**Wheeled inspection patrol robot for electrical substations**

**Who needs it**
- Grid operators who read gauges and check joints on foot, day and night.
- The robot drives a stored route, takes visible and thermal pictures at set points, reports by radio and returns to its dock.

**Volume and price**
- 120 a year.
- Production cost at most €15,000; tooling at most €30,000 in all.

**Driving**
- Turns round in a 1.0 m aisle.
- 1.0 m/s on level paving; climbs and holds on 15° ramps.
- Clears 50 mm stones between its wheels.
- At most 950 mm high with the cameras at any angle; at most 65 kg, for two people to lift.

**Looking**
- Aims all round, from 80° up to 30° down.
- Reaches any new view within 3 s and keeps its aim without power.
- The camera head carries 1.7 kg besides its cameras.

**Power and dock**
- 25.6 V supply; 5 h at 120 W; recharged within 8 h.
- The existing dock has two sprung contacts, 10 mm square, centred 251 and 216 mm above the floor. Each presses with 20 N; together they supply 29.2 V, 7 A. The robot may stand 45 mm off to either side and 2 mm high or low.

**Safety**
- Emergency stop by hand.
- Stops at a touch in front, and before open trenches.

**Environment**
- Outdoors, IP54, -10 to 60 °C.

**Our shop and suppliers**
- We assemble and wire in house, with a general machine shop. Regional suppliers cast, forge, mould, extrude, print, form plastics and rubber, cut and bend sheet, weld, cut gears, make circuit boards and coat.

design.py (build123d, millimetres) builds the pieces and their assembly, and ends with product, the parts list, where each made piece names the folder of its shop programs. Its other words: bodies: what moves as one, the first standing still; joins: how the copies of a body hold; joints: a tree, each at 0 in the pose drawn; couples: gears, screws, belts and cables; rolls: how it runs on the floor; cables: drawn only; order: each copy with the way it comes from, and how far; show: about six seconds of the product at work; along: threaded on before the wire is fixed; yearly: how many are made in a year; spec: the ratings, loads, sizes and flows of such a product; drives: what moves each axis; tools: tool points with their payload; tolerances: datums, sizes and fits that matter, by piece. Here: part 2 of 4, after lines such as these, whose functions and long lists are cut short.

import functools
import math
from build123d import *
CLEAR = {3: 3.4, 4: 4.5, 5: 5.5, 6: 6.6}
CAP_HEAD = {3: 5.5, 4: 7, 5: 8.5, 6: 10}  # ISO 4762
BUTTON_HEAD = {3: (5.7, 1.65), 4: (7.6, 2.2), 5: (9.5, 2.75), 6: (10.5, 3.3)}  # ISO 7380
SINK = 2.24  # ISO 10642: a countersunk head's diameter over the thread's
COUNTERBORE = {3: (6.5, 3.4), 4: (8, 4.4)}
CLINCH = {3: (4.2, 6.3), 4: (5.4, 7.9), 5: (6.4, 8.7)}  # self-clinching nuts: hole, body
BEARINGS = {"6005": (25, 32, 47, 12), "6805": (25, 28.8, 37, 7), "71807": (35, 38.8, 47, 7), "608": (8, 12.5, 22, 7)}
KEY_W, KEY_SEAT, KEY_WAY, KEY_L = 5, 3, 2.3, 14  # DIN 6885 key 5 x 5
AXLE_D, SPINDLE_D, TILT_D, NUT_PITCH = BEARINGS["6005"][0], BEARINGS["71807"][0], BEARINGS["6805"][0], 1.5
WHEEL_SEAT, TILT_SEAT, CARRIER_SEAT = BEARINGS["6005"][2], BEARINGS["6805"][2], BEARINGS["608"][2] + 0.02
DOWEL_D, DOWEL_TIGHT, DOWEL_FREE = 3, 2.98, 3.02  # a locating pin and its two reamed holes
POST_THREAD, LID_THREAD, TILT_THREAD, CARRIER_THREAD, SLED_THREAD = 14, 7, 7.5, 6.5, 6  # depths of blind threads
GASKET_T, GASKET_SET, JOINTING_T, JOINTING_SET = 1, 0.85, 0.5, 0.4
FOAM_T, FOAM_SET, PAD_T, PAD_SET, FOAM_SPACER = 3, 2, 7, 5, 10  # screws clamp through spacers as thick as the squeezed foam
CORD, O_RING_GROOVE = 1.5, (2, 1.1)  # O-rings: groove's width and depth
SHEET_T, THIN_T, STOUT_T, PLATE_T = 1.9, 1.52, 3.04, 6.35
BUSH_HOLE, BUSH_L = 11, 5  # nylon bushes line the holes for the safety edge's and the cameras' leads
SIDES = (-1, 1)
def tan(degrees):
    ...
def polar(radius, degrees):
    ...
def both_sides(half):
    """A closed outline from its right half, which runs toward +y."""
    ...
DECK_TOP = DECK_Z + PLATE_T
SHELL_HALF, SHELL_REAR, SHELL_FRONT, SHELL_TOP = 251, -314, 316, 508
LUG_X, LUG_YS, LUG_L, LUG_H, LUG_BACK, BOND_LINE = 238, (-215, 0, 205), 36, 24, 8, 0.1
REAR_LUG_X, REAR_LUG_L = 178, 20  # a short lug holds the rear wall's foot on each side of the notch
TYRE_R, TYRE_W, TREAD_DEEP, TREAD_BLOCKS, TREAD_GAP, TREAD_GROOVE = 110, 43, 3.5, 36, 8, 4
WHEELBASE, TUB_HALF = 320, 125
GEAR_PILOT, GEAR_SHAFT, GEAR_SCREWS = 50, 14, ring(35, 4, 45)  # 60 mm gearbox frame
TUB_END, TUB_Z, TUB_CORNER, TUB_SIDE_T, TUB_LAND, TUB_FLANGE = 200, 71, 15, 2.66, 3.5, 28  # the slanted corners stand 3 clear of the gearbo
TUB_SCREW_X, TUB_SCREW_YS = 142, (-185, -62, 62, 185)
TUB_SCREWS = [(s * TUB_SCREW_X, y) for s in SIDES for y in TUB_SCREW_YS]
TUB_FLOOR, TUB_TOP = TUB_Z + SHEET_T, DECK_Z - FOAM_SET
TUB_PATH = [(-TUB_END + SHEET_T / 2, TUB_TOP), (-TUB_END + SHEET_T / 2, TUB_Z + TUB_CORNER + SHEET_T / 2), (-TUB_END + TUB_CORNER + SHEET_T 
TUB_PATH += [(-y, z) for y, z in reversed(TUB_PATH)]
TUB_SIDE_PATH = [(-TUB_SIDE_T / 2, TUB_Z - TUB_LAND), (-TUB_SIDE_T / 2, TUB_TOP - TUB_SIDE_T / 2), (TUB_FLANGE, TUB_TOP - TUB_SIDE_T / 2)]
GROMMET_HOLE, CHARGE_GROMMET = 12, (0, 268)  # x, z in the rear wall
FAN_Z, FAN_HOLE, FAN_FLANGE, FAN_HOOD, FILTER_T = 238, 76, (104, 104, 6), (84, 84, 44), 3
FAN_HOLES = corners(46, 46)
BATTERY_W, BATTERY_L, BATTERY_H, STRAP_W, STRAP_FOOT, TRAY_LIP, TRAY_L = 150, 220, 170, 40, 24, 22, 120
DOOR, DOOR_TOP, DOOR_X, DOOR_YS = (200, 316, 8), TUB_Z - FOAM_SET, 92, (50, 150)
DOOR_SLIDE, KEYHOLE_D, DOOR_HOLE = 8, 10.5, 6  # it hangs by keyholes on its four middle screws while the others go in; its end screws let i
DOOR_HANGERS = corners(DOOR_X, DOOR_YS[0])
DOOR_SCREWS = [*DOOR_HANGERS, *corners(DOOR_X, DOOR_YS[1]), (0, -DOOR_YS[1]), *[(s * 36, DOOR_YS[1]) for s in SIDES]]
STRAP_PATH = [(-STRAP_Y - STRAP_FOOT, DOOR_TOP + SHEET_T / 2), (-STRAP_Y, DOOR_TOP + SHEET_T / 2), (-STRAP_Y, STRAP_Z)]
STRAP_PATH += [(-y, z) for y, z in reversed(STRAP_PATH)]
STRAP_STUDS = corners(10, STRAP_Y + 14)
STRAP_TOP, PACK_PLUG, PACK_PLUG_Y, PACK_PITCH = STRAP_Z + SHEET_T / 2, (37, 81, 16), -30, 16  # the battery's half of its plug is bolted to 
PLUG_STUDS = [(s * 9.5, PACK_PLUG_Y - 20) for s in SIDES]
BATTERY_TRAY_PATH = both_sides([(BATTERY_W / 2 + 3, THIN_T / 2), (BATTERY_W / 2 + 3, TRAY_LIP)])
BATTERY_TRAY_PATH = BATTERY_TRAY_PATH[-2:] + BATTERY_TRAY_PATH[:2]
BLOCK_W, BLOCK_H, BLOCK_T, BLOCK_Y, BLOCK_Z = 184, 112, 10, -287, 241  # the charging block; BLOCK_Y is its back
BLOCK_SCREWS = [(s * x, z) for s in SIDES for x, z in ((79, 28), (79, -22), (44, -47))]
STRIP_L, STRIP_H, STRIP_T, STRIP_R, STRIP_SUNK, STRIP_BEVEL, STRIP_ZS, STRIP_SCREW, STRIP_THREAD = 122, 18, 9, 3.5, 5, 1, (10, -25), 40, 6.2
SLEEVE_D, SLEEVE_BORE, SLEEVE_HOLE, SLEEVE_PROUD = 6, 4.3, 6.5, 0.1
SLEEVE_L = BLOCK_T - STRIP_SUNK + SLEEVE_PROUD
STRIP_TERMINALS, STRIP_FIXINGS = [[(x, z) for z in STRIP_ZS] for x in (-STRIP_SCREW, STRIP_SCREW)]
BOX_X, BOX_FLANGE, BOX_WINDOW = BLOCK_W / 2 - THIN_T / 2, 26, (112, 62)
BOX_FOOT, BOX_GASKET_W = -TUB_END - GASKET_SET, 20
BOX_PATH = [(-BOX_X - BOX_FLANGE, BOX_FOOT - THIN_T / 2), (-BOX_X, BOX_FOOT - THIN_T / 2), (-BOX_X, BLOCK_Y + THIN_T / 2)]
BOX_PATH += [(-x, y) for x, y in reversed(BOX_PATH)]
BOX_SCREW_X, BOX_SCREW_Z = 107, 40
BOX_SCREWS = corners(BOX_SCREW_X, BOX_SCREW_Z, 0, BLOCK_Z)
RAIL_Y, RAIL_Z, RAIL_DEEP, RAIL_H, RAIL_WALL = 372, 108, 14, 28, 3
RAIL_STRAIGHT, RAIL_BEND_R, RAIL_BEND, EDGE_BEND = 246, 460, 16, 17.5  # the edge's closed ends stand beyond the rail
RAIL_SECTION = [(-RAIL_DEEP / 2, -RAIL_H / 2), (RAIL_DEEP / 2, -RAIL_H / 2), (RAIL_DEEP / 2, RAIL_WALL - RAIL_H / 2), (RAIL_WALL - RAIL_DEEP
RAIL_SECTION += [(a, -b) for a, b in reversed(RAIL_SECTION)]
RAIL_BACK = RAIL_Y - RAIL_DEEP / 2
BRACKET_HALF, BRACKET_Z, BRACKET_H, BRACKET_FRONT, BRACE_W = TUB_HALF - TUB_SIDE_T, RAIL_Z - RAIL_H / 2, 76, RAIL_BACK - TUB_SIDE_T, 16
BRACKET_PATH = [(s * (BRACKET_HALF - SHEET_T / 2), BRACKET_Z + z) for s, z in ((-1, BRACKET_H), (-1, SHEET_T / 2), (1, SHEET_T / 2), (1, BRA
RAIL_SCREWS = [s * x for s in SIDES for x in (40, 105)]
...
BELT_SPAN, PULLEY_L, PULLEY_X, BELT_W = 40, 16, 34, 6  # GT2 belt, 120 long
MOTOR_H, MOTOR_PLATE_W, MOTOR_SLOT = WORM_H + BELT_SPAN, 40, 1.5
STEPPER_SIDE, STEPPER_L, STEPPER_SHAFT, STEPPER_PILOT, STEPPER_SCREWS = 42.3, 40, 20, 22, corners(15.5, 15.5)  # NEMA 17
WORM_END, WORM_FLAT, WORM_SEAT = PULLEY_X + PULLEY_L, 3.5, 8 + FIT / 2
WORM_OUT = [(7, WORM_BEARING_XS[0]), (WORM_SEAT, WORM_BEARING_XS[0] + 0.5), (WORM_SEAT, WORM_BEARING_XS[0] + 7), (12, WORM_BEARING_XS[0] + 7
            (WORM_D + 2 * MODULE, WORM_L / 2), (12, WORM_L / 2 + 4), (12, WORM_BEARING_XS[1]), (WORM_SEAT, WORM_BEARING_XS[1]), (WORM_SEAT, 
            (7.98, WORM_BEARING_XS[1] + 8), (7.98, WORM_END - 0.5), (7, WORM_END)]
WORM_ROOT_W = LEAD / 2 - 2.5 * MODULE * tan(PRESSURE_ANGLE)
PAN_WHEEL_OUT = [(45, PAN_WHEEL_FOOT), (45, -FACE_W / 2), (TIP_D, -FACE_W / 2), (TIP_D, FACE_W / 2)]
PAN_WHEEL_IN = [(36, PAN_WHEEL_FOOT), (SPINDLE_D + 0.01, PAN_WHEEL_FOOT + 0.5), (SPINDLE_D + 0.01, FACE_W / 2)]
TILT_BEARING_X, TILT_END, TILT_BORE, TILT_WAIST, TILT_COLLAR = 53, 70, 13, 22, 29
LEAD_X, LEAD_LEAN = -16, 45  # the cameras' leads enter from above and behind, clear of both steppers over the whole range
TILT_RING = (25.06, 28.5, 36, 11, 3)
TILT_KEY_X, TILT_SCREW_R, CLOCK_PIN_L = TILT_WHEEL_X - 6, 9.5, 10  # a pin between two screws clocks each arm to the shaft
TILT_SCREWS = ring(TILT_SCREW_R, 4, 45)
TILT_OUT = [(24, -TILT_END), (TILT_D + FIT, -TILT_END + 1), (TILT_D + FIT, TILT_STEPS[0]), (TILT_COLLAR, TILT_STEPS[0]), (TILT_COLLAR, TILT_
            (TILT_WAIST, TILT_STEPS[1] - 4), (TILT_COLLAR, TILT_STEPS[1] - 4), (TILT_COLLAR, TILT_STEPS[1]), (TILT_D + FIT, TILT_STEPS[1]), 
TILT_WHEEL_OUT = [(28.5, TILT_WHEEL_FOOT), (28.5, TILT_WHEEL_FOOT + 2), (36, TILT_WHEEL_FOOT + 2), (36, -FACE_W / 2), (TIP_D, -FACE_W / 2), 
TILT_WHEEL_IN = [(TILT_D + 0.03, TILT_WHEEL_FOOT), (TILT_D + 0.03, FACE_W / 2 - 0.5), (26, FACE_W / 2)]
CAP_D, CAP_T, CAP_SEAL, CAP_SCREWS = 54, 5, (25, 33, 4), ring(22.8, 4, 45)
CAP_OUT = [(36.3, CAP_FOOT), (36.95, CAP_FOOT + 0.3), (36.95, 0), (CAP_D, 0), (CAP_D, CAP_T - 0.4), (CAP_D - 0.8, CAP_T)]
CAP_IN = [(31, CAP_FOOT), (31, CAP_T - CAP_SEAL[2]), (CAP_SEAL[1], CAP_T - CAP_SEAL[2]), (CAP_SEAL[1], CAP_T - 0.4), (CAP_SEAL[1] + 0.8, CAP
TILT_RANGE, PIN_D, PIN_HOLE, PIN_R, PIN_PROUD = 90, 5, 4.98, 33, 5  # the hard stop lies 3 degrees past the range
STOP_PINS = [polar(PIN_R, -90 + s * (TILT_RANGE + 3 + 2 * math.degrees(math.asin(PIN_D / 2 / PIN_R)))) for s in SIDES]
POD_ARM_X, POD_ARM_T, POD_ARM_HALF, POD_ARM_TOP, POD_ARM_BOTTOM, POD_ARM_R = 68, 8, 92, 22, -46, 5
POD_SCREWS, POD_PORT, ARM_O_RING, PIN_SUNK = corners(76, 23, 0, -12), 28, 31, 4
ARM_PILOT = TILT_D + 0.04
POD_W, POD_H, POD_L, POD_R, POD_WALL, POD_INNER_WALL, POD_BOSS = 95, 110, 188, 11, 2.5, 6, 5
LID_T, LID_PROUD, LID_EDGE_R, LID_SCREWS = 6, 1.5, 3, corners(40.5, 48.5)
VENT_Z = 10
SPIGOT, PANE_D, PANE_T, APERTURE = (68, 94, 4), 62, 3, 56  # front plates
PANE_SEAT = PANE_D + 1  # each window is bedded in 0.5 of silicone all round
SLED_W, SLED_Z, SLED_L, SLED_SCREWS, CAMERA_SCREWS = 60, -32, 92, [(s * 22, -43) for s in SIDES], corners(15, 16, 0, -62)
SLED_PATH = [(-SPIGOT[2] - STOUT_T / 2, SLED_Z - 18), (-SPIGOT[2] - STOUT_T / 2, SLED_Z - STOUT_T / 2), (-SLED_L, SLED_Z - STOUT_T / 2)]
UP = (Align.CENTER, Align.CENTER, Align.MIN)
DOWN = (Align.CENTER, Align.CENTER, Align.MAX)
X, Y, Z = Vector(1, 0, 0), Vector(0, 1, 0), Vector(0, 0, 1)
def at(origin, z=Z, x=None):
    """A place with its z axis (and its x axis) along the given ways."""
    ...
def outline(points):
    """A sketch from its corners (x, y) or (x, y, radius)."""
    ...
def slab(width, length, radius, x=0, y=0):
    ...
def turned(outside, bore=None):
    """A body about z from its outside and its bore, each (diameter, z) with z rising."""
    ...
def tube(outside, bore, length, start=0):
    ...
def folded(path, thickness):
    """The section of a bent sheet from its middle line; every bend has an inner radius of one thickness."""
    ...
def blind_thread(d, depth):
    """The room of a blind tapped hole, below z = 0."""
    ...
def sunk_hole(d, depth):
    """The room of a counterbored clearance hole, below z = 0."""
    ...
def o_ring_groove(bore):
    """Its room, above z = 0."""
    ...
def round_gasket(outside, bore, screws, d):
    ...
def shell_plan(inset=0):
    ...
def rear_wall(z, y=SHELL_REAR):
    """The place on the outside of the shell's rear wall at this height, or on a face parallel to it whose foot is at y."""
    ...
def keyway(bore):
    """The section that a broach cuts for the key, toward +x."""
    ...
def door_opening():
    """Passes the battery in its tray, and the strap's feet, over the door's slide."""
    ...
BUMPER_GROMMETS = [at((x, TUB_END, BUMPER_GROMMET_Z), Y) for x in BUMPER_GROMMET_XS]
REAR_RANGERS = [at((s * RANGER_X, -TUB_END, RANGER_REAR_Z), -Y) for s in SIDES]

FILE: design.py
def make_tub_floor():
    with BuildPart() as floor:
        extrude(Plane.YZ * folded(TUB_PATH, SHEET_T), TUB_HALF - TUB_SIDE_T, both=True)
        extrude(Pos(0, 0, TUB_Z) * door_opening(), 5, both=True, mode=Mode.SUBTRACT)
        with Locations(*[at((x, -TUB_END, z), -Y) for x, z in BOX_SCREWS], *[(x, y, TUB_Z) for x, y in DOOR_SCREWS]):
            Hole(CLINCH[5][0] / 2, 5)
        with Locations(at((CHARGE_GROMMET[0], -TUB_END, CHARGE_GROMMET[1]), -Y), *BUMPER_GROMMETS):
            Hole(GROMMET_HOLE / 2, 5)
        with Locations(*REAR_RANGERS):
            Hole(RANGER_HOLE / 2, 5)
        with Locations(at((0, TUB_END, FAN_Z), Y)):
            Hole(FAN_HOLE / 2, 5)
            with Locations(*FAN_HOLES):
                Hole(CLINCH[4][0] / 2, 5)
    return floor.part


def tub_side_outline(top):
    end, low, corner = TUB_END + TUB_LAND, TUB_Z - TUB_LAND, TUB_CORNER + 2
    return Plane.YZ * outline(both_sides([(end - corner, low, 6), (end, low + corner, 6), (end, top)]))


def make_tub_side():
    """The right side, with its outer face on x = 0; the left one is the same piece turned round."""
    with BuildPart() as side:
        extrude(Plane.XZ * folded(TUB_SIDE_PATH, TUB_SIDE_T), TUB_END + TUB_LAND, both=True)
        extrude(tub_side_outline(TUB_TOP + 1), 2 * TUB_FLANGE, both=True, mode=Mode.INTERSECT)
        with Locations(*[at((0, s * WHEELBASE / 2, TYRE_R), X) for s in SIDES]):
            Hole(GEAR_PILOT / 2 + 0.25, 5)
            with Locations(*GEAR_SCREWS):
                Hole(CLEAR[5] / 2, 5)
        with Locations(*[(TUB_SCREW_X - TUB_HALF, y, TUB_TOP) for y in TUB_SCREW_YS]):
            Hole(CLINCH[5][0] / 2, 5)
    return side.part


def make_tub_gasket():
    with BuildPart() as gasket:
        extrude(slab(2 * (TUB_HALF + TUB_FLANGE), 2 * (TUB_END + TUB_LAND), 2), FOAM_T)
        extrude(slab(2 * (TUB_HALF - 6), 2 * (TUB_END - 5), 6), FOAM_T, mode=Mode.SUBTRACT)
        with Locations(*TUB_SCREWS):
            Hole(FOAM_SPACER / 2)
    return gasket.part


def make_battery_door():
    with BuildPart() as door:
        extrude(slab(*DOOR), SHEET_T)
        with Locations(*DOOR_SCREWS):
            Hole(DOOR_HOLE / 2)
        with BuildSketch():
            with Locations(*[(x, y - DOOR_SLIDE) for x, y in DOOR_HANGERS]):
                Circle(KEYHOLE_D / 2)
                Rectangle(DOOR_HOLE, DOOR_SLIDE, align=(Align.CENTER, Align.MIN))
        extrude(amount=SHEET_T, mode=Mode.SUBTRACT)
        with Locations(*STRAP_STUDS):
            Hole(5 / 2)
    return door.part


def make_door_gasket():
    with BuildPart() as gasket:
        extrude(slab(*DOOR), FOAM_T)
        extrude(door_opening(), FOAM_T, both=True, mode=Mode.SUBTRACT)
        with Locations(*DOOR_SCREWS):
            Hole(FOAM_SPACER / 2)
    return gasket.part


def make_battery_tray():
    with BuildPart() as tray:
        extrude(Plane.XZ * folded(BATTERY_TRAY_PATH, THIN_T), TRAY_L / 2, both=True)
    return tray.part


def make_battery_strap():
    with BuildPart() as strap:
        extrude(Plane.YZ * folded(STRAP_PATH, SHEET_T), STRAP_W / 2, both=True)
        with Locations(*[(x, y, DOOR_TOP) for x, y in STRAP_STUDS]):
            Hole(CLEAR[6] / 2, 5)
        with Locations(*[(x, y, STRAP_TOP) for x, y in PLUG_STUDS]):
            Hole(3 / 2, 5)
    return strap.part


def make_battery_pad():
    with BuildPart() as pad:
        extrude(slab(STRAP_W, BATTERY_L - 20, 3), PAD_T)
    return pad.part


def make_charging_box():
    middle = sum(STRIP_ZS) / 2
    with BuildPart() as box:
        extrude(Pos(0, 0, BLOCK_Z) * folded(BOX_PATH, THIN_T), BLOCK_H / 2, both=True)
        extrude(at((0, BLOCK_Y, BLOCK_Z + middle), -Y) * slab(*BOX_WINDOW, 6), 5, both=True, mode=Mode.SUBTRACT)
        with Locations(*[at((x, BLOCK_Y, BLOCK_Z + z), -Y) for x, z in BLOCK_SCREWS]):
            Hole(CLINCH[4][0] / 2, 5)
        with Locations(*[at((x, -TUB_END, z), -Y) for x, z in BOX_SCREWS]):
            Hole(CLEAR[5] / 2 + 0.25, 5)
    return box.part


def make_box_gasket():
    """Seals the screw holes in the tub's wall under one flange of the charging box."""
    with BuildPart() as gasket:
        extrude(slab(BOX_GASKET_W, BLOCK_H - 2, 2), GASKET_T)
        with Locations(*[(0, s * BOX_SCREW_Z) for s in SIDES]):
            Hole(CLEAR[5] / 2)
    return gasket.part


def strip_pocket(z):
    return slab(STRIP_L + 0.3, STRIP_H + 0.3, STRIP_R, 0, z)


def make_charging_block():
    with BuildPart() as block:
        extrude(slab(BLOCK_W, BLOCK_H, 2), BLOCK_T)
        for z in STRIP_ZS:
            extrude(Pos(0, 0, BLOCK_T) * strip_pocket(z), -STRIP_SUNK, mode=Mode.SUBTRACT)
        with Locations(*STRIP_TERMINALS):
            Hole(SLEEVE_HOLE / 2)
        with Locations(*STRIP_FIXINGS):
            Hole(CLEAR[4] / 2)
        with Locations(*[(x, z, BLOCK_T) for x, z in BLOCK_SCREWS]):
            add(sunk_hole(4, BLOCK_T), mode=Mode.SUBTRACT)
    return block.part


def make_charging_strip():
    with BuildPart() as strip:
        extrude(slab(STRIP_L, STRIP_H, STRIP_R), STRIP_T)
        chamfer(strip.edges().group_by(Axis.Z)[-1], STRIP_BEVEL)
        with Locations(*[at((s * STRIP_SCREW, 0, 0), -Z) for s in SIDES]):
            add(blind_thread(4, STRIP_THREAD), mode=Mode.SUBTRACT)
    return strip.part


def make_contact_sleeve():
    with BuildPart() as sleeve:
        Cylinder(SLEEVE_D / 2, SLEEVE_L, align=UP)
        Hole(SLEEVE_BORE / 2)
    return sleeve.part


def along_rail(section, bend=RAIL_BEND):
    """A section (forward, up) carried along the bumper: straight in the middle, swept back at both ends."""
    face = at((RAIL_STRAIGHT / 2, 0, 0), X, Y) * section
    with BuildPart() as bar:
        revolve(face, Axis((RAIL_STRAIGHT / 2, -RAIL_BEND_R, 0), -Z), bend)
        mirror(about=Plane.YZ)
        extrude(face, RAIL_STRAIGHT, dir=-X)
    return bar.part


def make_bumper_rail():
    with BuildPart() as rail:
        add(along_rail(outline(RAIL_SECTION)))
        with Locations(*[at((x, -RAIL_DEEP / 2, 0), -Y) for x in RAIL_SCREWS]):
            Hole(CLEAR[5] / 2, 4)
        with Locations(at((0, -RAIL_DEEP / 2, 0), -Y)):
            Hole(BUSH_HOLE / 2, 4)
    return rail.part


def make_safety_edge():
    back, half = RAIL_WALL - RAIL_DEEP / 2, RAIL_H / 2 - RAIL_WALL
    return along_rail(outline([(back, -half), (18, -half, 7), (18, half, 7), (back, half), (back, 6), (back + 3.5, 6), (back + 3.5, -6), (back, -6)]), EDGE_BEND)


def make_bumper_bracket():
    side, rear, front = BRACKET_HALF - BRACE_W, TUB_END + BRACE_W / 2, BRACKET_FRONT - BRACE_W / 2
    windows = [[(1.5 * BRACE_W - side, rear), (side - 1.5 * BRACE_W, rear), (0, front - 1.5 * BRACE_W)]]
    windows += [[(s * side, rear), (s * side, front), (s * BRACE_W / 2, front)] for s in SIDES]
    cheek = [(TUB_END, 0), (BRACKET_FRONT, 0), (BRACKET_FRONT, RAIL_H), (TUB_END + BRACE_W, BRACKET_H), (TUB_END, BRACKET_H)]
    with BuildPart() as bracket:
        extrude(Pos(0, TUB_END) * (Plane.XZ * folded(BRACKET_PATH, SHEET_T)), BRACKET_FRONT - TUB_END, dir=Y)
        extrude(Pos(0, 0, BRACKET_Z) * (Plane.YZ * outline(cheek)), TUB_HALF, both=True, mode=Mode.INTERSECT)
        for window in windows:
            extrude(Pos(0, 0, BRACKET_Z) * outline([(x, y, 5) for x, y in window]), 5, both=True, mode=Mode.SUBTRACT)
    return bracket.part


def make_bumper_plate():
    """y is up; an ear at each end carries a ranger."""
    high, inner = RANGER_FRONT_Z - RAIL_Z, 2 * RANGER_X - BRACKET_HALF
    with BuildPart() as plate:
        extrude(outline(both_sides([(BRACKET_HALF, -RAIL_H / 2, 1), (BRACKET_HALF, high + RANGER_EAR, 10), (inner, high + RANGER_EAR, 10), (inner, RAIL_H / 2, 5)])), TUB_SIDE_T, dir=Z)
        Hole(BUSH_HOLE / 2 + 0.75)
        with Locations(*[(s * RANGER_X, high) for s in SIDES]):
            Hole(RANGER_HOLE / 2)
        with Locations(*[(x, 0) for x in RAIL_SCREWS]):
            Hole(CLINCH[5][0] / 2)
    return plate.part


def make_bumper_wing():
    """The right one; the left one is the same piece turned over."""
    rear, radius = RAIL_BACK - WING_L, RAIL_BEND_R - RAIL_DEEP / 2
    with BuildSketch() as plan:
        Polygon((BRACKET_HALF, rear), (BRACKET_HALF + 4, rear), (WING_X, RAIL_BACK - WING_RIM), (WING_X, RAIL_BACK), (BRACKET_HALF, RAIL_BACK), align=None)
        with Locations((RAIL_STRAIGHT / 2, RAIL_Y - RAIL_BEND_R)):
            Circle(radius, mode=Mode.INTERSECT)
    inner, front = BRACKET_HALF + WING_RIM, RAIL_BACK - 1.5 * WING_RIM
    with BuildPart() as wing:
        extrude(plan.sketch, TUB_SIDE_T / 2, both=True)
        extrude(outline([(inner, rear + 4 * WING_RIM, 3), (WING_X - 1.4 * WING_RIM, front, 3), (inner, front, 3)]), TUB_SIDE_T, both=True, mode=Mode.SUBTRACT)
    return wing.part


# ================================================================ deck and what stands on it
def ear_holes(name):
    (width, length, _), way, count, _ = UNITS[name]
    along, across = (width, length) if way == "x" else (length, width)
    holes = [(s * (along + EAR) / 2, k * (across / 2 - 8)) for s in SIDES for k in (SIDES if count == 2 else (0,))]
    return holes if way == "x" else [(b, a) for a, b in holes]


def unit_screws(level):
    return [(x + a, y + b) for name, unit in UNITS.items() for x, y, z in unit[3] if z == level for a, b in ear_holes(name)]


DROP_TURNS = [Pos(x, y) * Rot(0, 0, 180 * (y < 0)) for x, y in DROP_PLACES]
DROP_SCREWS = [(x + a, y + b * math.copysign(1, y)) for x, y in DROP_PLACES for a, b in DROP_HOLES]
OUTLET_SCREWS = [(OUTLET_AT[0] + x, OUTLET_AT[1] + y) for x, y in OUTLET_HOLES]
SIDE_LUGS, REAR_LUGS = [(s * LUG_X, y) for s in SIDES for y in LUG_YS], [(s * REAR_LUG_X, SHELL_REAR + SHELL_HALF - LUG_X) for s in SIDES]
LUG_PLACES = SIDE_LUGS + REAR_LUGS
STANDOFFS = [(CONTROL_AT[0] + x, CONTROL_AT[1] + y) for x, y in CONTROL_HOLES]
DECK_TAPS = {4: [*unit_screws(DECK_TOP), *TRAY_MOUNTS, *OUTLET_SCREWS, *[(x, PANEL_SCREW_Y) for x in PANEL_SCREWS]], 3: STANDOFFS}
DECK_HOLES = {CLEAR[4]: DROP_SCREWS, CLEAR[5]: LUG_PLACES + TUB_SCREWS, CLEAR[6]: POST_PLACES + STAND_PLACES, DROP_LEAD_HOLE: DROP_PLACES}


def make_deck():
    with BuildPart() as deck:
        extrude(shell_plan(), PLATE_T, dir=Z)
        extrude(slab(HATCH_W, HATCH_L, HATCH_R), PLATE_T, mode=Mode.SUBTRACT)
        extrude(slab(*OUTLET_HOLE, *OUTLET_AT), PLATE_T, mode=Mode.SUBTRACT)
        for d, places in [*DECK_HOLES.items(), *DECK_TAPS.items(), *[(neck + 0.3, [place]) for place, neck in SWITCHES.values()]]:
            with Locations(*places):
                Hole(d / 2)
    return deck.part


def make_sensor_gasket():
    with BuildPart() as gasket:
        extrude(slab(*DROP_SIZE[:2], 2), GASKET_T)
        Hole(DROP_LEAD_HOLE / 2)
        with Locations(*DROP_HOLES):
            Hole(CLEAR[4] / 2)
    return gasket.part


SOCKETS = [rear_wall(SOCKET_Z, PANEL_Y) * Pos(s * SOCKET_X, 0, 0) for s in SIDES]
POWER = rear_wall(POWER_Z, PANEL_Y)


def make_rear_panel():
    with BuildPart() as panel:
        extrude(Plane.YZ * folded(PANEL_PATH, SHEET_T), PANEL_HALF, both=True)
        with Locations(*SOCKETS):
            Hole(SOCKET_HOLE / 2, 4)
            with Locations(*SOCKET_SCREWS):
                Hole(CLINCH[3][0] / 2, 4)
        with Locations(POWER):
            Hole(POWER_HOLE / 2, 4)
        with Locations(*[(x, PANEL_SCREW_Y, DECK_TOP) for x in PANEL_SCREWS]):
            Hole(CLEAR[4] / 2, 4)
    return panel.part


def make_electronics_tray():
    with BuildPart() as tray:
        extrude(slab(*TRAY, TRAY_X, TRAY_Y), STOUT_T)
        for (width, length, _), _, _, ((x, y, z), *_) in UNITS.values():
            if z == TRAY_TOP:
                extrude(slab(width - 2 * UNIT_LAND, length - 2 * UNIT_LAND, 6, x, y), STOUT_T, mode=Mode.SUBTRACT)
        with Locations(*TRAY_MOUNTS):
            Hole(CLEAR[4] / 2)
        with Locations(*unit_screws(TRAY_TOP)):
            Hole(CLINCH[4][0] / 2)
    return tray.part


def post_profile(d, length):
    return [(d - 1, 0), (d, 0.5), (d, length - 0.5), (d - 1, length)]


def post(profile):
    with BuildPart() as body:
        add(turned(profile))
        with Locations((0, 0, profile[-1][1]), at((0, 0, 0), -Z)):
            add(blind_thread(6, POST_THREAD), mode=Mode.SUBTRACT)
    return body.part


def make_head_post():
    return post(post_profile(POST_D, POST_L))


def make_scanner_post():
    return post(post_profile(STAND_D, STAND_L))


def make_head_riser():
    return post(RISER_OUT)


def make_head_plate():
    with BuildPart() as plate:
        extrude(slab(*HEAD_PLATE, 0, PAN_Y), PLATE_T)
        extrude(slab(*HEAD_WINDOW, 0, PAN_Y), PLATE_T, mode=Mode.SUBTRACT)
        with Locations(*POST_PLACES, *HEAD_BOLTS):
            Hole(CLEAR[6] / 2)
    return plate.part


def make_scanner_shelf():
    with BuildPart() as shelf:
        extrude(slab(*SHELF, 0, SHELF_Y), PLATE_T)
        with Locations(*STAND_PLACES, (0, SCANNER_Y)):
            Hole(CLEAR[6] / 2)
        with Locations(*[(x, SCANNER_Y + y) for x, y in SCANNER_PINS]):
            Hole(SCANNER_PIN_D / 2 - 0.01)
        with Locations((0, SCANNER_Y - 32)):
            Hole(12 / 2)  # the scanner's lead
    return shelf.part


def make_bulkhead():
    with BuildPart() as bulkhead:
        extrude(Plane.YZ * folded(BULKHEAD_PATH, THIN_T), BULKHEAD_HALF, both=True)
        with Locations(at((MICROPHONE[0], BULKHEAD_Y, MICROPHONE[1]), Y)):
            Hole(12.2 / 2, 4)
    return bulkhead.part


def board(size, holes):
    with BuildPart() as laminate:
        extrude(slab(*size), BOARD_T)
        with Locations(*holes):
            Hole(3.2 / 2)
    return laminate.part


def make_control_board():
    return board(CONTROL_BOARD, CONTROL_HOLES)


HEAD_BOARD_HOLES = [(s * HEAD_BOARD_SCREW[0], HEAD_BOARD_SCREW[1]) for s in SIDES]


def make_head_board():
    return board(HEAD_BOARD, HEAD_BOARD_HOLES)

# ================================================================ head: pan
def ribbed_pedestal(length=RIB_L):
    half, side = PEDESTAL_SIDE / 2, []
    for x in (-RIB_X, RIB_X):
        side += [(half, x - RIB_W / 2, RIB_FILLET), (half + length, x - RIB_W / 2, 1), (half + length, x + RIB_W / 2, 1), (half, x + RIB_W / 2, RIB_FILLET)]
    side.append((half, half, PEDESTAL_R))
    return outline([(x * c - y * s, x * s + y * c, *r) for c, s in ((1, 0), (0, 1), (-1, 0), (0, -1)) for x, y, *r in side])


def riser_seats():
    """One round seat and one slot put the head back where it was aimed from; the other two are free."""
    with BuildSketch() as seats:
        with Locations(BASE_BOLTS[0]):
            Circle(RISER_SPIGOT / 2)
        with Locations(BASE_BOLTS[1]):
            SlotCenterToCenter(RISER_PLAY, RISER_SPIGOT, rotation=90)
        with Locations(*BASE_BOLTS[2:]):
            Circle((RISER_SPIGOT + RISER_PLAY) / 2)
    return seats.sketch


def make_head_base():
    reach = PEDESTAL_SIDE / 2 + RIB_L
    with BuildPart() as base:
        extrude(slab(BASE_SIDE, BASE_SIDE, BASE_R), BASE_T)
        extrude(Pos(0, 0, BASE_T) * ribbed_pedestal(RIB_L + 1), RIB_L, dir=Z)
        fillet(base.faces().filter_by(Plane.XY).sort_by(Axis.Z)[1].inner_wires()[0].edges(), FOOT_BLEND)
        slope = Plane.XZ * outline([(reach, BASE_T), (reach + RIB_L, BASE_T), (reach + RIB_L, PEDESTAL_H), (reach + BASE_T - PEDESTAL_H, PEDESTAL_H)])
        for k in range(4):
            extrude(Rot(0, 0, 90 * k) * slope, RIB_X + RIB_L, both=True, mode=Mode.SUBTRACT)
        extrude(Pos(0, 0, BASE_T + RIB_L) * slab(PEDESTAL_SIDE, PEDESTAL_SIDE, PEDESTAL_R), PEDESTAL_H - BASE_T - RIB_L)
        fillet(base.edges().group_by(Axis.Z)[-1], PEDESTAL_EDGE_R)
        Cylinder(NECK_D / 2, NECK_H, align=UP)
        with Locations((0, 0, NECK_H)):
            Hole(PAN_SEAL[1] / 2, PAN_SEAL[2])
            Hole(WELL_D / 2, NECK_H - WELL_Z)
            Hole(SPINDLE_SPIGOT / 2)
        with Locations(*[(x, y, BASE_T) for x, y in BASE_BOLTS]):
            CounterBoreHole(BASE_HOLE / 2, SPOT_D / 2, SPOT_DEEP, BASE_T)
        extrude(riser_seats(), RISER_SUNK, dir=Z, mode=Mode.SUBTRACT)
        with Locations(*[at((x, y, 0), -Z) for x, y in SPINDLE_SCREWS]):
            add(sunk_hole(4, WELL_Z), mode=Mode.SUBTRACT)
    return base.part


def make_head_gasket():
    with BuildPart() as gasket:
        extrude(slab(BASE_SIDE - 2, BASE_SIDE - 2, BASE_R - 1), FOAM_T)
        extrude(slab(*HEAD_WINDOW), FOAM_T, mode=Mode.SUBTRACT)
        with Locations(*BASE_BOLTS):
            Hole(RISER_SPIGOT / 2 + 0.25)
    return gasket.part


def key_seat(radius, z):
    """The outline of a key's seat in a shaft along z, on its +x side."""
    with BuildSketch(Plane.YZ.offset(radius - KEY_SEAT)) as seat:
        with Locations((0, z)):
            SlotOverall(KEY_L, KEY_W, rotation=90)
    return seat.sketch


def make_pan_spindle():
    with BuildPart() as spindle:
        add(turned(SPINDLE_OUT, SPINDLE_IN))
        add(tube(40, SPINDLE_RELIEF[0], SPINDLE_RELIEF[2], SPINDLE_RELIEF[1]), mode=Mode.SUBTRACT)
        extrude(key_seat(SPINDLE_D / 2, PAN_KEY_Z), KEY_W, mode=Mode.SUBTRACT)
        with Locations(*SPINDLE_SCREWS):
            Hole(4 / 2)
        with Locations(at((SPINDLE_D / 2, 0, SLIP_SCREW_Z), X)):
            Hole(3 / 2, 10)
    return spindle.part


def make_pan_hub():
    with BuildPart() as hub:
        add(turned(HUB_OUT, HUB_IN))
        with Locations(*[at((x, y, HUB_Z), -Z) for x, y in HUB_SCREWS]):
            add(sunk_hole(4, FLOOR_Z - HUB_Z), mode=Mode.SUBTRACT)
    return hub.part


def make_pan_spacer():
    return tube(*PAN_SPACER)


def make_pan_inner_spacer():
    return tube(*PAN_INNER_SPACER)


def rotor_section():
    with BuildSketch() as section:
        Circle(ROTOR_D / 2)
        Rectangle(2 * ROTOR_D, 2 * ROTOR_FLAT, mode=Mode.INTERSECT)
    return section.sketch


def make_slip_ring_fork():
    with BuildPart() as fork:
        extrude(Plane.XZ * folded(FORK_PATH, SHEET_T), FORK_W / 2, both=True)
        extrude(Pos(0, 0, SPINDLE_TOP) * slab(*FORK_SLOT), 10, mode=Mode.SUBTRACT)
        with Locations(*FORK_SCREWS):
            Hole(CLINCH[3][0] / 2)
    return fork.part


def gap_flank(side, z, reach):
    """The point of a flank that the worm's thread touches, in the plane z and this far from the worm's axis toward the wheel's. The worm lies along y on +x."""
    radius, slope = math.hypot(reach, z), tan(PRESSURE_ANGLE)
    along = LEAD * math.atan2(z, reach) / math.tau + side * (LEAD / 4 + BACKLASH / 2 + (WORM_D / 2 - radius) * slope)
    touch = (reach - WORM_D / 2) / (LEAD * z / math.tau / radius ** 2 + side * slope * reach / radius)
    return Vector(WORM_OFFSET - reach, touch).rotate(Axis.Z, math.degrees((along - touch) / (WHEEL_D / 2)))


@functools.cache
def tooth_gap():
    with BuildPart() as gap:
        for z in [k * (FACE_W + 0.4) / 4 for k in range(-2, 3)]:
            root, mouth = math.sqrt((WORM_D / 2 + 1.5 * MODULE) ** 2 - z ** 2), WORM_D / 2 - 1.4 * MODULE
            flanks = [[gap_flank(side, z, reach) for reach in (root, (root + mouth) / 2, mouth)] for side in SIDES]
            with BuildSketch(Plane.XY.offset(z)):
                with BuildLine():
                    ThreePointArc(*flanks[0])
                    Line(flanks[0][2], flanks[1][2])
                    ThreePointArc(*reversed(flanks[1]))
                    Line(flanks[1][0], flanks[0][0])
                make_face()
        loft()
    return gap.part


def worm_wheel(outside, bore, shaft):
    """Throated, so that its flanks wrap the worm and touch it along a line; z = 0 is the middle of the teeth, and a tooth stands on +x."""
    with BuildPart() as wheel:
        add(turned(outside, bore))
        Torus(WORM_OFFSET, WORM_D / 2 - MODULE, mode=Mode.SUBTRACT)
        with PolarLocations(0, TEETH, start_angle=180 / TEETH):
            add(tooth_gap(), mode=Mode.SUBTRACT)
        extrude(keyway(shaft), 30, both=True, mode=Mode.SUBTRACT)
    return wheel.part


def make_pan_wheel():
    return worm_wheel(PAN_WHEEL_OUT, PAN_WHEEL_IN, SPINDLE_D)


def make_tilt_wheel():
    return worm_wheel(TILT_WHEEL_OUT, TILT_WHEEL_IN, TILT_D)


# ================================================================ head: worm module
def make_worm():
    """Single start, right hand; at z = 0 its groove faces +x."""
    root, deep = WORM_D / 2 - 1.25 * MODULE, 2.5 * MODULE
    mouth = WORM_ROOT_W / 2 + deep * tan(PRESSURE_ANGLE)
    with BuildPart() as turn:
        with BuildLine():
            Helix(LEAD, LEAD, WORM_D / 2)
        with BuildSketch(Plane.XZ):
            Polygon((root, -WORM_ROOT_W / 2), (root + deep, -mouth), (root + deep, mouth), (root, WORM_ROOT_W / 2), align=None)
        sweep(is_frenet=True)
    with BuildPart() as worm:
        add(turned(WORM_OUT), rotation=(0, 0, 45))
        for k in range(-5, 5):
            with Locations((0, 0, k * LEAD)):
                add(turn.part, mode=Mode.SUBTRACT)
        with Locations((WORM_FLAT, 0, PULLEY_X + 1)):
            Box(2, 8, PULLEY_L, align=(Align.MIN, Align.CENTER, Align.MIN), mode=Mode.SUBTRACT)  # for the pulley's set screw
    return worm.part


def carrier_plan():
    a, b, c, d = CARRIER_L / 2, CARRIER_W / 2, CARRIER_GAP / 2, CARRIER_WAIST / 2
    return outline(both_sides([(c, -d, 3.5), (c, -b), (a, -b), (a, b), (c, b), (c, d, 3.5)]))


def make_worm_carrier():
    with BuildPart() as carrier:
        extrude(carrier_plan(), CARRIER_H, dir=Z)
        with Locations((0, 0, CARRIER_BASE)):
            Box(CARRIER_GAP, CARRIER_W, CARRIER_H, align=UP, mode=Mode.SUBTRACT)
        with Locations(at((CARRIER_L / 2, 0, WORM_H), X)):
            Hole(CARRIER_SEAT / 2, CARRIER_L / 2 - WORM_BEARING_XS[0])
            Hole(WORM_RELIEF / 2, CARRIER_L)
        with Locations(*[at((CARRIER_L / 2, y, z), X) for y, z in PLATE_SCREWS]):
            add(blind_thread(3, CARRIER_THREAD), mode=Mode.SUBTRACT)
        with Locations(*[at((x, y, 0), -Z) for x, y in CARRIER_SCREWS]):
            add(blind_thread(4, CARRIER_THREAD), mode=Mode.SUBTRACT)
        with Locations(*[at((x, y, 0), -Z) for x, y in CARRIER_PINS]):
            Hole(DOWEL_FREE / 2, CARRIER_PIN_HOLE)
    return carrier.part


def make_carrier_shim():
    """The pan's, which ends inside the housing's mouth; the tilt's is the same piece turned over."""
    with BuildPart() as shim:
        extrude(carrier_plan(), CARRIER_SHIM_T / 2, both=True)
        split(bisect_by=Plane.XZ.offset(BODY_L / 2 - WORM_OFFSET - 1), keep=Keep.BOTTOM)
        with Locations(*CARRIER_SCREWS):
            Hole(CLEAR[4] / 2)
        with Locations(CARRIER_PINS[0]):
            Hole(CLEAR[DOWEL_D] / 2)
    return shim.part


def make_motor_plate():
    """Holds the worm's outer bearing in, and carries the stepper in slots that tension the belt."""
    top = MOTOR_H + 21
    with BuildPart() as plate:
        with BuildSketch():
            add(slab(MOTOR_PLATE_W, top - 1, 4, 0, (top + 1) / 2))
            with Locations((0, WORM_H)):
                Circle(WORM_RELIEF / 2, mode=Mode.SUBTRACT)
            with Locations(*PLATE_SCREWS):
                Circle(CLEAR[3] / 2, mode=Mode.SUBTRACT)
            with Locations((0, MOTOR_H)):
                SlotCenterToCenter(MOTOR_SLOT, STEPPER_PILOT + 0.3, rotation=90, mode=Mode.SUBTRACT)
                with Locations(*STEPPER_SCREWS):
                    SlotCenterToCenter(MOTOR_SLOT, CLEAR[3], rotation=90, mode=Mode.SUBTRACT)
        extrude(amount=STOUT_T)
    return plate.part


# ================================================================ head: centre housing and tilt
def body_outline(inset=0, radius=BODY_R):
    return slab(BODY_W - 2 * inset, BODY_TOP - BODY_BOTTOM - 2 * inset, radius, 0, (BODY_TOP + BODY_BOTTOM) / 2)


CARRIERS = [Pos(0, -WORM_OFFSET, BODY_BOTTOM + BODY_WALL + CARRIER_LIFT), at((CARRIER_LIFT - WALL_X, WORM_OFFSET, 0), X, -Z)]  # pan's on the floor, tilt's on the left wall
CARRIER_BACKS = [carrier * Pos(0, 0, -CARRIER_LIFT - BODY_WALL) for carrier in CARRIERS]  # on the housing's outside
CARRIER_PIVOTS = [back * at((*pin, 0), -Z) for back, pin in zip(CARRIER_BACKS, CARRIER_PINS)]
PAN_READER_SCREWS = [(-PAN_RING[2] / 2 - READER_GAP - READER_SCREW[0], s * READER_SCREW[1]) for s in SIDES]  # x, y in the floor
BOARD_BLOCK_SCREW = (HEAD_BOARD_Y + BOARD_BLOCK[1] / 2, BOARD_BLOCK_Z)  # y, z in both walls
TILT_READER_SCREWS = [(s * READER_SCREW[1], -TILT_RING[2] / 2 - READER_GAP - READER_SCREW[0]) for s in SIDES]  # y, z in the right wall


def carrier_seat():
    """The way of the end mill whose side cuts it, from the housing's mouth."""
    with BuildSketch(Plane.XZ) as seat:
        with Locations((0, SEAT_CUTTER / 2 - CARRIER_SHIM_T)):
            SlotCenterToCenter(SEAT_L, SEAT_CUTTER)
    return seat.sketch


def carrier_slots(width):
    with BuildSketch() as slots:
        with Locations(*CARRIER_SCREWS):
            SlotCenterToCenter(CARRIER_SLOT, width, rotation=90)
    return slots.sketch


def make_centre_housing():
    """A length of extruded tube along y; the origin is on the tilt axis."""
    half = BODY_W / 2
    with BuildPart() as housing:
        extrude(Plane.XZ * body_outline(), BODY_L / 2, both=True)
        extrude(Plane.XZ * body_outline(BODY_WALL, ROOM_R), BODY_L / 2, both=True, mode=Mode.SUBTRACT)
        with Locations(at((0, 0, BODY_BOTTOM), -Z)):
            Hole(HUB_SPIGOT / 2, PILOT_DEEP)
            Hole(FLOOR_HOLE / 2, BODY_WALL)
            with Locations(*HUB_SCREWS):
                Hole(4 / 2, BODY_WALL)
        with Locations((0, 0, BODY_BOTTOM)):
            add(o_ring_groove(HUB_O_RING), mode=Mode.SUBTRACT)
        with Locations(*[at((x, y, BODY_BOTTOM), -Z) for x, y in PAN_READER_SCREWS + FORK_SCREWS], *[at((half, y, z), X) for y, z in TILT_READER_SCREWS]):
            add(sunk_hole(3, BODY_WALL), mode=Mode.SUBTRACT)
        with Locations(*[at((s * half, 0, 0), X * s) for s in SIDES]):
            Hole(TILT_SEAT / 2, BODY_WALL)
            Hole(CAP_D / 2 + 0.25, JOINTING_SET)  # the seat of the cap's gasket
            with Locations(*CAP_SCREWS):
                Hole(3 / 2, BODY_WALL)
        for carrier, back in zip(CARRIERS, CARRIER_BACKS):
            extrude(carrier * carrier_seat(), SEAT_W / 2, both=True, mode=Mode.SUBTRACT)
            extrude(back * carrier_slots(COUNTERBORE[4][0]), CARRIER_SUNK, mode=Mode.SUBTRACT)
            extrude(back * carrier_slots(CLEAR[4]), BODY_WALL, mode=Mode.SUBTRACT)
        with Locations(*[at((half, y, z), X) for y, z in STOP_PINS]):
            Hole(PIN_HOLE / 2, BODY_WALL)
        with Locations(*CARRIER_PIVOTS):
            Hole(DOWEL_TIGHT / 2, BODY_WALL)
        with Locations(*[at((s * half, *BOARD_BLOCK_SCREW), X * s) for s in SIDES]):
            CounterSinkHole(CLEAR[3] / 2, 3 * SINK / 2, BODY_WALL, 90)
        with Locations(*[at((x, s * BODY_L / 2, z), Y * s) for s in SIDES for x, z in COVER_SCREWS]):
            add(blind_thread(3, LID_THREAD), mode=Mode.SUBTRACT)
    return housing.part


def cover_notches():
    with BuildSketch() as notches:
        for x, z in COVER_SCREWS:
            way = Vector(math.copysign(1, x), 0) if abs(x) > BODY_W / 2 - BODY_WALL else Vector(0, math.copysign(1, z))
            SlotCenterPoint(Vector(x, z) + way * 5, (x, z), COVER_NOTCH)
    return notches.sketch


def make_housing_cover():
    """Its rim is z = 0 and its face looks up."""
    with BuildPart() as cover:
        extrude(body_outline(), COVER_T)
        fillet(cover.edges().group_by(Axis.Z)[-1], COVER_EDGE_R)
        extrude(body_outline(BODY_WALL, ROOM_R), COVER_T - COVER_FLOOR, mode=Mode.SUBTRACT)
        extrude(Pos(0, 0, COVER_LIP) * cover_notches(), COVER_T, dir=Z, mode=Mode.SUBTRACT)
        with Locations(*COVER_SCREWS):
            Hole(CLEAR[3] / 2)
    return cover.part


def make_cover_gasket():
    with BuildPart() as gasket:
        extrude(body_outline(), GASKET_T)
        extrude(body_outline(BODY_WALL, ROOM_R), GASKET_T, mode=Mode.SUBTRACT)
        with Locations(*COVER_SCREWS):
            Hole(CLEAR[3] / 2)
    return gasket.part


LEAD_PORT = at((0, 0, LEAD_X), (*polar(1, LEAD_LEAN), 0), Z)
CLOCK_SEATS = [at((-TILT_SCREW_R, 0, s * TILT_END), Z * s) for s in SIDES]


def make_tilt_shaft():
    with BuildPart() as shaft:
        add(turned(TILT_OUT))
        Hole(TILT_BORE / 2)
        extrude(key_seat(TILT_D / 2, TILT_KEY_X), KEY_W, mode=Mode.SUBTRACT)
        with Locations(LEAD_PORT * Pos(0, 0, TILT_WAIST / 2)):
            Hole(BUSH_HOLE / 2, TILT_WAIST / 2)
        with Locations(*[at((x, y, s * TILT_END), Z * s) for s in SIDES for x, y in TILT_SCREWS]):
            add(blind_thread(3, TILT_THREAD), mode=Mode.SUBTRACT)
        with Locations(*CLOCK_SEATS):
            Hole(DOWEL_TIGHT / 2, CLOCK_PIN_L / 2 + 1.5)
    return shaft.part


def make_tilt_cap():
    with BuildPart() as cap:
        add(turned(CAP_OUT, CAP_IN))
        with Locations(*[(x, y, CAP_T) for x, y in CAP_SCREWS]):
            CounterSinkHole(CLEAR[3] / 2, 3 * SINK / 2, CAP_T + 1, 90)
    return cap.part


def make_cap_gasket():
    return round_gasket(CAP_D, TILT_SEAT + 0.5, CAP_SCREWS, 3)


def pod_arm_outline():
    return slab(2 * POD_ARM_HALF, POD_ARM_TOP - POD_ARM_BOTTOM, POD_ARM_R, 0, (POD_ARM_TOP + POD_ARM_BOTTOM) / 2)


def make_pod_arm():
    """z = 0 is its inner face, and the pod lies on top."""
    with BuildPart() as arm:
        extrude(pod_arm_outline(), POD_ARM_T)
        Hole(ARM_PILOT / 2, TILT_END - POD_ARM_X)
        Hole(TILT_BORE / 2)
        with Locations(*TILT_SCREWS):
            Hole(CLEAR[3] / 2)
        with Locations((0, -TILT_SCREW_R)):
            Hole(DOWEL_FREE / 2)
        with Locations((0, -PIN_R)):
            Hole(PIN_HOLE / 2)
        with Locations(*[at((x, y, 0), -Z) for x, y in POD_SCREWS]):
            add(sunk_hole(4, POD_ARM_T), mode=Mode.SUBTRACT)
        with Locations((0, 0, POD_ARM_T - O_RING_GROOVE[1])):
            add(o_ring_groove(ARM_O_RING), mode=Mode.SUBTRACT)
    return arm.part


# ================================================================ head: pods
def pod_room(inner_wall=POD_INNER_WALL):
    """The inside of the pod's section, with a screw boss in each corner; the thick wall is at -x."""
    x, y = (v - POD_BOSS for v in LID_SCREWS[-1])
    top = POD_H / 2 - POD_WALL
    side = lambda wall: [(x, -top, 2), (x, -y, 3), (POD_W / 2 - wall, -y, 2), (POD_W / 2 - wall, y, 2), (x, y, 3), (x, top, 2)]
    return outline(side(POD_WALL) + [(-a, -b, r) for a, b, r in side(inner_wall)])


def make_pod_body():
    """A length of extrusion along y."""
    inner = -POD_W / 2
    with BuildPart() as pod:
        extrude(Plane.XZ * slab(POD_W, POD_H, POD_R), POD_L / 2, both=True)
        extrude(Plane.XZ * pod_room(), POD_L / 2, both=True, mode=Mode.SUBTRACT)
        for d, deep, places in ((POD_PORT, POD_INNER_WALL, [(0, 0)]), (4, POD_INNER_WALL, POD_SCREWS), (PIN_D + 0.1, PIN_SUNK, [(0, -PIN_R)])):
            with Locations(*[at((inner, y, z), -X) for y, z in places]):
                Hole(d / 2, deep)
        with Locations(at((POD_W / 2, 0, VENT_Z), X)):
            Hole(VENT_D / 2, POD_WALL)
        with Locations(*[at((x, s * POD_L / 2, z), Y * s) for s in SIDES for x, z in LID_SCREWS]):
            add(blind_thread(3, LID_THREAD), mode=Mode.SUBTRACT)
    return pod.part


def lid_outline():
    return slab(POD_W + 2 * LID_PROUD, POD_H + 2 * LID_PROUD, POD_R + LID_PROUD)


def make_pod_cover():
    with BuildPart() as cover:
        extrude(lid_outline(), LID_T)
        fillet(cover.edges().group_by(Axis.Z)[-1], LID_EDGE_R)
        with Locations(*[(x, y, LID_T) for x, y in LID_SCREWS]):
            CounterSinkHole(CLEAR[3] / 2, 3 * SINK / 2, LID_T + 1, 90)
    return cover.part


def spigot_outline():
    return slab(SPIGOT[0], SPIGOT[1], 4)


def make_pod_front():
    with BuildPart() as front:
        add(make_pod_cover())
        extrude(spigot_outline(), -SPIGOT[2])
        Hole(APERTURE / 2)
        with Locations((0, 0, LID_T)):
            Hole(PANE_SEAT / 2, PANE_T + 1)
        with Locations(*[at((x, y, -SPIGOT[2]), -Z) for x, y in SLED_SCREWS]):
            add(blind_thread(3, SLED_THREAD), mode=Mode.SUBTRACT)
    return front.part


def make_pod_gasket():
    with BuildPart() as gasket:
        extrude(slab(POD_W + 1, POD_H + 1, POD_R), GASKET_T)
        extrude(pod_room(POD_WALL), GASKET_T, both=True, mode=Mode.SUBTRACT)
        with Locations(*LID_SCREWS):
            Hole(CLEAR[3] / 2)
    return gasket.part


def make_camera_sled():
    """y = 0 is the front plate's seat, and the optical axis is the y axis."""
    with BuildPart() as sled:
        extrude(Plane.YZ * folded(SLED_PATH, STOUT_T), SLED_W / 2, both=True)
        with Locations(*[at((x, -SPIGOT[2], z), Y) for x, z in SLED_SCREWS], *[(x, y, SLED_Z) for x, y in CAMERA_SCREWS]):
            Hole(CLEAR[3] / 2, 4)
    return sled.part


# ================================================================ bought parts
HEX_KEY = {3: 2.5, 4: 3, 5: 4, 6: 5}
SMALL_KEY = {3: 2, 4: 2.5, 5: 3, 6: 4}


def socket_screw(profile, key, deep):
    with BuildPart() as screw:
        add(turned(profile))
        with BuildSketch(Plane.XY.offset(profile[-1][1])):
            RegularPolygon(key / 2, 6, major_radius=False)
        extrude(amount=-deep, mode=Mode.SUBTRACT)
    return screw.part


@functools.cache
def make_cap_screw(d, length):
    return socket_screw([(d, -length), (d, 0), (CAP_HEAD[d], 0), (CAP_HEAD[d], 0.9 * d), (CAP_HEAD[d] - 0.2 * d, d)], HEX_KEY[d], 0.55 * d)


@functools.cache
def make_button_screw(d, length):
    wide, high = BUTTON_HEAD[d]
    return socket_screw([(d, -length), (d, 0), (wide, 0), (wide, 0.15 * high), (0.85 * wide, 0.6 * high), (0.55 * wide, high)], SMALL_KEY[d], 0.6 * high)


@functools.cache
def make_countersunk_screw(d, length):
    return socket_screw([(d, -length), (d, -d * (SINK - 1) / 2), (d * SINK, 0)], SMALL_KEY[d], 0.4 * d)


def make_set_screw(d, length):
    return socket_screw([(d, -length), (d, 0)], d / 2, d / 2)


@functools.cache
def make_clinch_nut(d):
    (hole, body), high = CLINCH[d], min(2, d / 2)
    return turned([(hole, -0.9), (hole, 0), (body, 0), (body, high)], [(d, -0.9), (d, high)])


def make_stud(d, length):
    return turned([(d, 0), (d, length - 0.12 * d), (0.76 * d, length)])


def make_nylon_insert_nut(d):
    flats, body, high = {3: (5.5, 2.4, 4), 5: (8, 4.7, 6.2)}[d]
    with BuildPart() as nut:
        with BuildSketch():
            RegularPolygon(flats / 2, 6, major_radius=False)
        extrude(amount=body)
        add(turned([(0.94 * flats, body), (0.8 * flats, high)]))
        Hole(d / 2)
    return nut.part


def make_scanner_screw():
    d = SCANNER_THREAD[0]
    return socket_screw([(d, -2 * d), (d, 0), (1.5 * d, 0), (1.5 * d, d)], 0.75 * d, 0.5 * d)


def make_panel_nut(d, across, high):
    with BuildPart() as nut:
        with BuildSketch():
            RegularPolygon(across / 2, 6, major_radius=False)
            Circle(d / 2, mode=Mode.SUBTRACT)
        extrude(amount=-high)
    return nut.part


def make_inner_ring(size):
    bore, outside, _, width = BEARINGS[size]
    return tube(outside, bore, width)


def make_outer_ring(size):
    _, inner, outside, width = BEARINGS[size]
    return tube(outside, inner + 0.6, width)


def make_shaft_seal(d, outside, width):
    """The air side is z = 0."""
    room = outside - d
    with BuildPart() as seal:
        add(turned([(outside, 0), (outside, width)], [(d + 0.25 * room, 0), (d + 0.25 * room, 0.3 * width), (d, 0.7 * width), (d + 0.2 * room, width)]))
        add(tube(outside - 0.25 * room, d + 0.45 * room, width, 0.3 * width), mode=Mode.SUBTRACT)
    return seal.part


def make_circlip(outside, bore, thickness):
    with BuildPart() as clip:
        add(tube(outside, bore, thickness))
        Box(outside, 0.15 * bore, 4 * thickness, align=(Align.MAX, Align.CENTER, Align.CENTER), mode=Mode.SUBTRACT)
    return clip.part


def make_key():
    with BuildPart() as key:
        extrude(key_seat(KEY_SEAT, 0), KEY_W)
    return key.part


def make_dowel(d, length):
    return turned([(d - 0.6, 0), (d, 0.6), (d, length - 0.6), (d - 0.6, length)])


def make_o_ring(bore):
    with BuildPart() as o_ring:
        Torus((bore + CORD) / 2, CORD / 2)
    return o_ring.part


def make_grommet(hole, wall, bores):
    """Sits in a wall whose outer face is z = 0, and grips what passes its bores (x, y, d)."""
    with BuildPart() as grommet:
        add(turned([(hole - 0.5, -wall - 2.5), (hole + 1.6, -wall), (hole, -wall), (hole, 0), (hole + 5, 0), (hole + 5, 2)]))
        for x, y, d in bores:
            with Locations((x, y)):
                Hole(d / 2)
    return grommet.part


def make_rubber_mount():
    with BuildPart() as mount:
        add(turned([(4, -6), (4, 0), (15, 0), (15, MOUNT_H)]))
        with Locations((0, 0, MOUNT_H)):
            Hole(4 / 2, 6)
    return mount.part


def make_standoff():
    with BuildPart() as standoff:
        with BuildSketch():
            RegularPolygon(5.5 / 2, 6, major_radius=False)
        extrude(amount=STANDOFF_H)
        Cylinder(3 / 2, 6, align=DOWN)
        with Locations((0, 0, STANDOFF_H)):
            Hole(3 / 2, 6)
    return standoff.part


def make_ring_terminal():
    with BuildPart() as terminal:
        add(tube(8, 4.3, 0.8))
        with Locations((7, 0, 0)):
            Box(8, 4, 0.8, align=UP)
        with Locations(at((9, 0, 2.4), X)):
            Cylinder(2.4, 9, align=UP)
    return terminal.part


BATTERY_POLES, POLE_H, LUG_T = [(s * 52, 70) for s in SIDES], 10, 3  # plus, minus


def make_battery():
    with BuildPart() as battery:
        extrude(slab(BATTERY_W, BATTERY_L, 8), BATTERY_H)
        chamfer(battery.edges().group_by(Axis.Z)[-1], 3)
        with Locations(*[(x, y, BATTERY_H) for x, y in BATTERY_POLES]):
            add(tube(18, 6, POLE_H))
    return battery.part


def make_battery_lug():
    with BuildPart() as lug:
        extrude(slab(14, 28, 6, 0, -7), LUG_T)
        with Locations(at((0, -15, 4.5), -Y)):
            Cylinder(4.5, 20, align=UP)
        Hole(CLEAR[6] / 2)
    return lug.part


def make_main_fuse():
    """A holder that bolts to the plus pole; the lead leaves its far end."""
    with BuildPart() as holder:
        extrude(slab(18, 44, 4, 0, -13), LUG_T)
        extrude(slab(22, 22, 2, 0, -24), 24)
        Hole(CLEAR[6] / 2)
    return holder.part


def make_coupler(d, length):
    """A plug and a socket, joined; d is over the nut."""
    half = [(d, length / 8), (d - 1, length / 8), (d - 1, 3 * length / 8), (d / 2 + 1, length / 2)]
    return turned([(a, -z) for a, z in reversed(half)] + half)


def make_battery_plug():
    """Both halves, joined."""
    with BuildPart() as plug:
        extrude(slab(*PACK_PLUG[:2], 3, 0, PACK_PLUG_Y), PACK_PLUG[2])
        with Locations(*PLUG_STUDS):
            Hole(3.7 / 2)
    return plug.part


def make_breaker(name):
    """It stands on z = 0; its neck and its lever in a rubber boot point down."""
    width, length, high = BREAKER_SIZES[name]
    with BuildPart() as breaker:
        extrude(slab(width, length, 2), high)
        add(turned([(5, -BREAKER_NECK - 12), (8, -BREAKER_NECK), (SWITCHES[name][1], -BREAKER_NECK), (SWITCHES[name][1], 0)]))
    return breaker.part


def make_brake_release():
    neck = SWITCHES["Brake release"][1]
    return turned([(neck - 2, -38), (neck - 2, -16), (neck, -16), (neck, 0), (neck + 3, 0), (neck + 3, 1), (neck, 2)])


def make_filter_fan():
    """Its flange is z = 0; the hood draws air from below (-y) through a filter mat."""
    width, length, high = FAN_HOOD
    with BuildPart() as fan:
        extrude(slab(*FAN_FLANGE), FILTER_T)
        extrude(slab(width, length, 8), high)
        with Locations((0, -length / 2, high - 10)):
            with GridLocations(12, 0, 5, 1):
                Box(9, 8, 14, mode=Mode.SUBTRACT)  # inlets, closed by the mat
        add(tube(FAN_HOLE, 32, 25), mode=Mode.SUBTRACT)  # the impeller's room; its blades aren't drawn
        with Locations(*FAN_HOLES):
            Hole(CLEAR[4] / 2)
    return fan.part


def make_outlet_filter():
    with BuildPart() as outlet:
        extrude(slab(*OUTLET_FLANGE), FILTER_T)
        extrude(slab(OUTLET_HOLE[0] + 6, OUTLET_HOLE[1] + 6, 6), 4 * FILTER_T)
        with Locations((0, 0, 4 * FILTER_T)):
            with GridLocations(0, 10, 1, 9):
                Box(OUTLET_HOLE[0] - 4, 7, 2 * FILTER_T, mode=Mode.SUBTRACT)  # louvres, closed by the mat
        with Locations(*OUTLET_HOLES):
            Hole(CLEAR[4] / 2)
    return outlet.part

BOARD_BLOCK_HOLE = (BODY_W / 2 - BODY_WALL - HEAD_BOARD_SCREW[0], HEAD_BOARD_Z + HEAD_BOARD_SCREW[1] - BOARD_BLOCK_Z)


def make_board_block():
    """The origin is the mouth of the wall's screw, which runs along +x; the board's runs along y."""
    width, length, high = BOARD_BLOCK
    with BuildPart() as block:
        with Locations((width / 2, 0, BOARD_BLOCK_HOLE[1] + 4 - high / 2)):
            Box(width, length, high)
        with Locations(at((0, 0, 0), -X)):
            Hole(3 / 2, BOARD_BLOCK_THREAD)
        with Locations(at((BOARD_BLOCK_HOLE[0], 0, BOARD_BLOCK_HOLE[1]), Y)):
            Hole(3 / 2)
    return block.part


def make_unit(name):
    """A boxed unit on two ears, with a row of terminals on its lid."""
    (width, length, high), way, _, _ = UNITS[name]
    with BuildPart() as unit:
        extrude(slab(width + 2 * EAR * (way == "x"), length + 2 * EAR * (way == "y"), 3), EAR_T)
        extrude(slab(width, length, 3), high)
        if name in ("Motor driver", "Brake chopper", "Converter", "Computer"):  # cooling fins
            with Locations((0, 0, high)):
                with GridLocations(8, 0, width // 8 - 1, 1):
                    Box(4, length, 8, mode=Mode.SUBTRACT)
        with Locations((0, 0, high - 5)):
            Box(width - 8, 14, 11, align=UP)
        with Locations(*ear_holes(name)):
            Hole(CLEAR[4] / 2)
    return unit.part


def make_drop_sensor():
    width, length, high = DROP_SIZE
    with BuildPart() as sensor:
        extrude(slab(width, length, 2), -high)
        with Locations(Pos(0, 0, -DROP_LENS) * Rot(DROP_LEAN, 0, 0)):
            Cylinder(7, 30, align=DOWN, mode=Mode.SUBTRACT)  # the lens lies at the end of a slanted hood
        with Locations(*DROP_HOLES):
            Hole(4 / 2, 8)
    return sensor.part


def make_ranger():
    """It looks along +z, and its beam is widest along x."""
    with BuildPart() as ranger:
        extrude(slab(*RANGER_HEAD), RANGER_HEAD_L)
        chamfer(ranger.edges().group_by(Axis.Z)[-1], 1)
        Cylinder(RANGER_NECK / 2, RANGER_NECK_L, align=DOWN)
        with Locations((0, 0, RANGER_HEAD_L)):
            Hole(16 / 2, 0.5)  # the transducer
    return ranger.part


def make_scanner():
    with BuildPart() as scanner:
        add(turned([(SCANNER_D, 0), (SCANNER_D, 20), (SCANNER_D - 3, 21), (SCANNER_D - 3, 57), (SCANNER_D, 58), (SCANNER_D, SCANNER_H - 3), (SCANNER_D - 6, SCANNER_H)]))
        Hole(SCANNER_THREAD[0] / 2, SCANNER_THREAD[2])
        with Locations(*SCANNER_PINS):
            Hole(SCANNER_PIN_D / 2 + 0.05, 5.5)
    return scanner.part
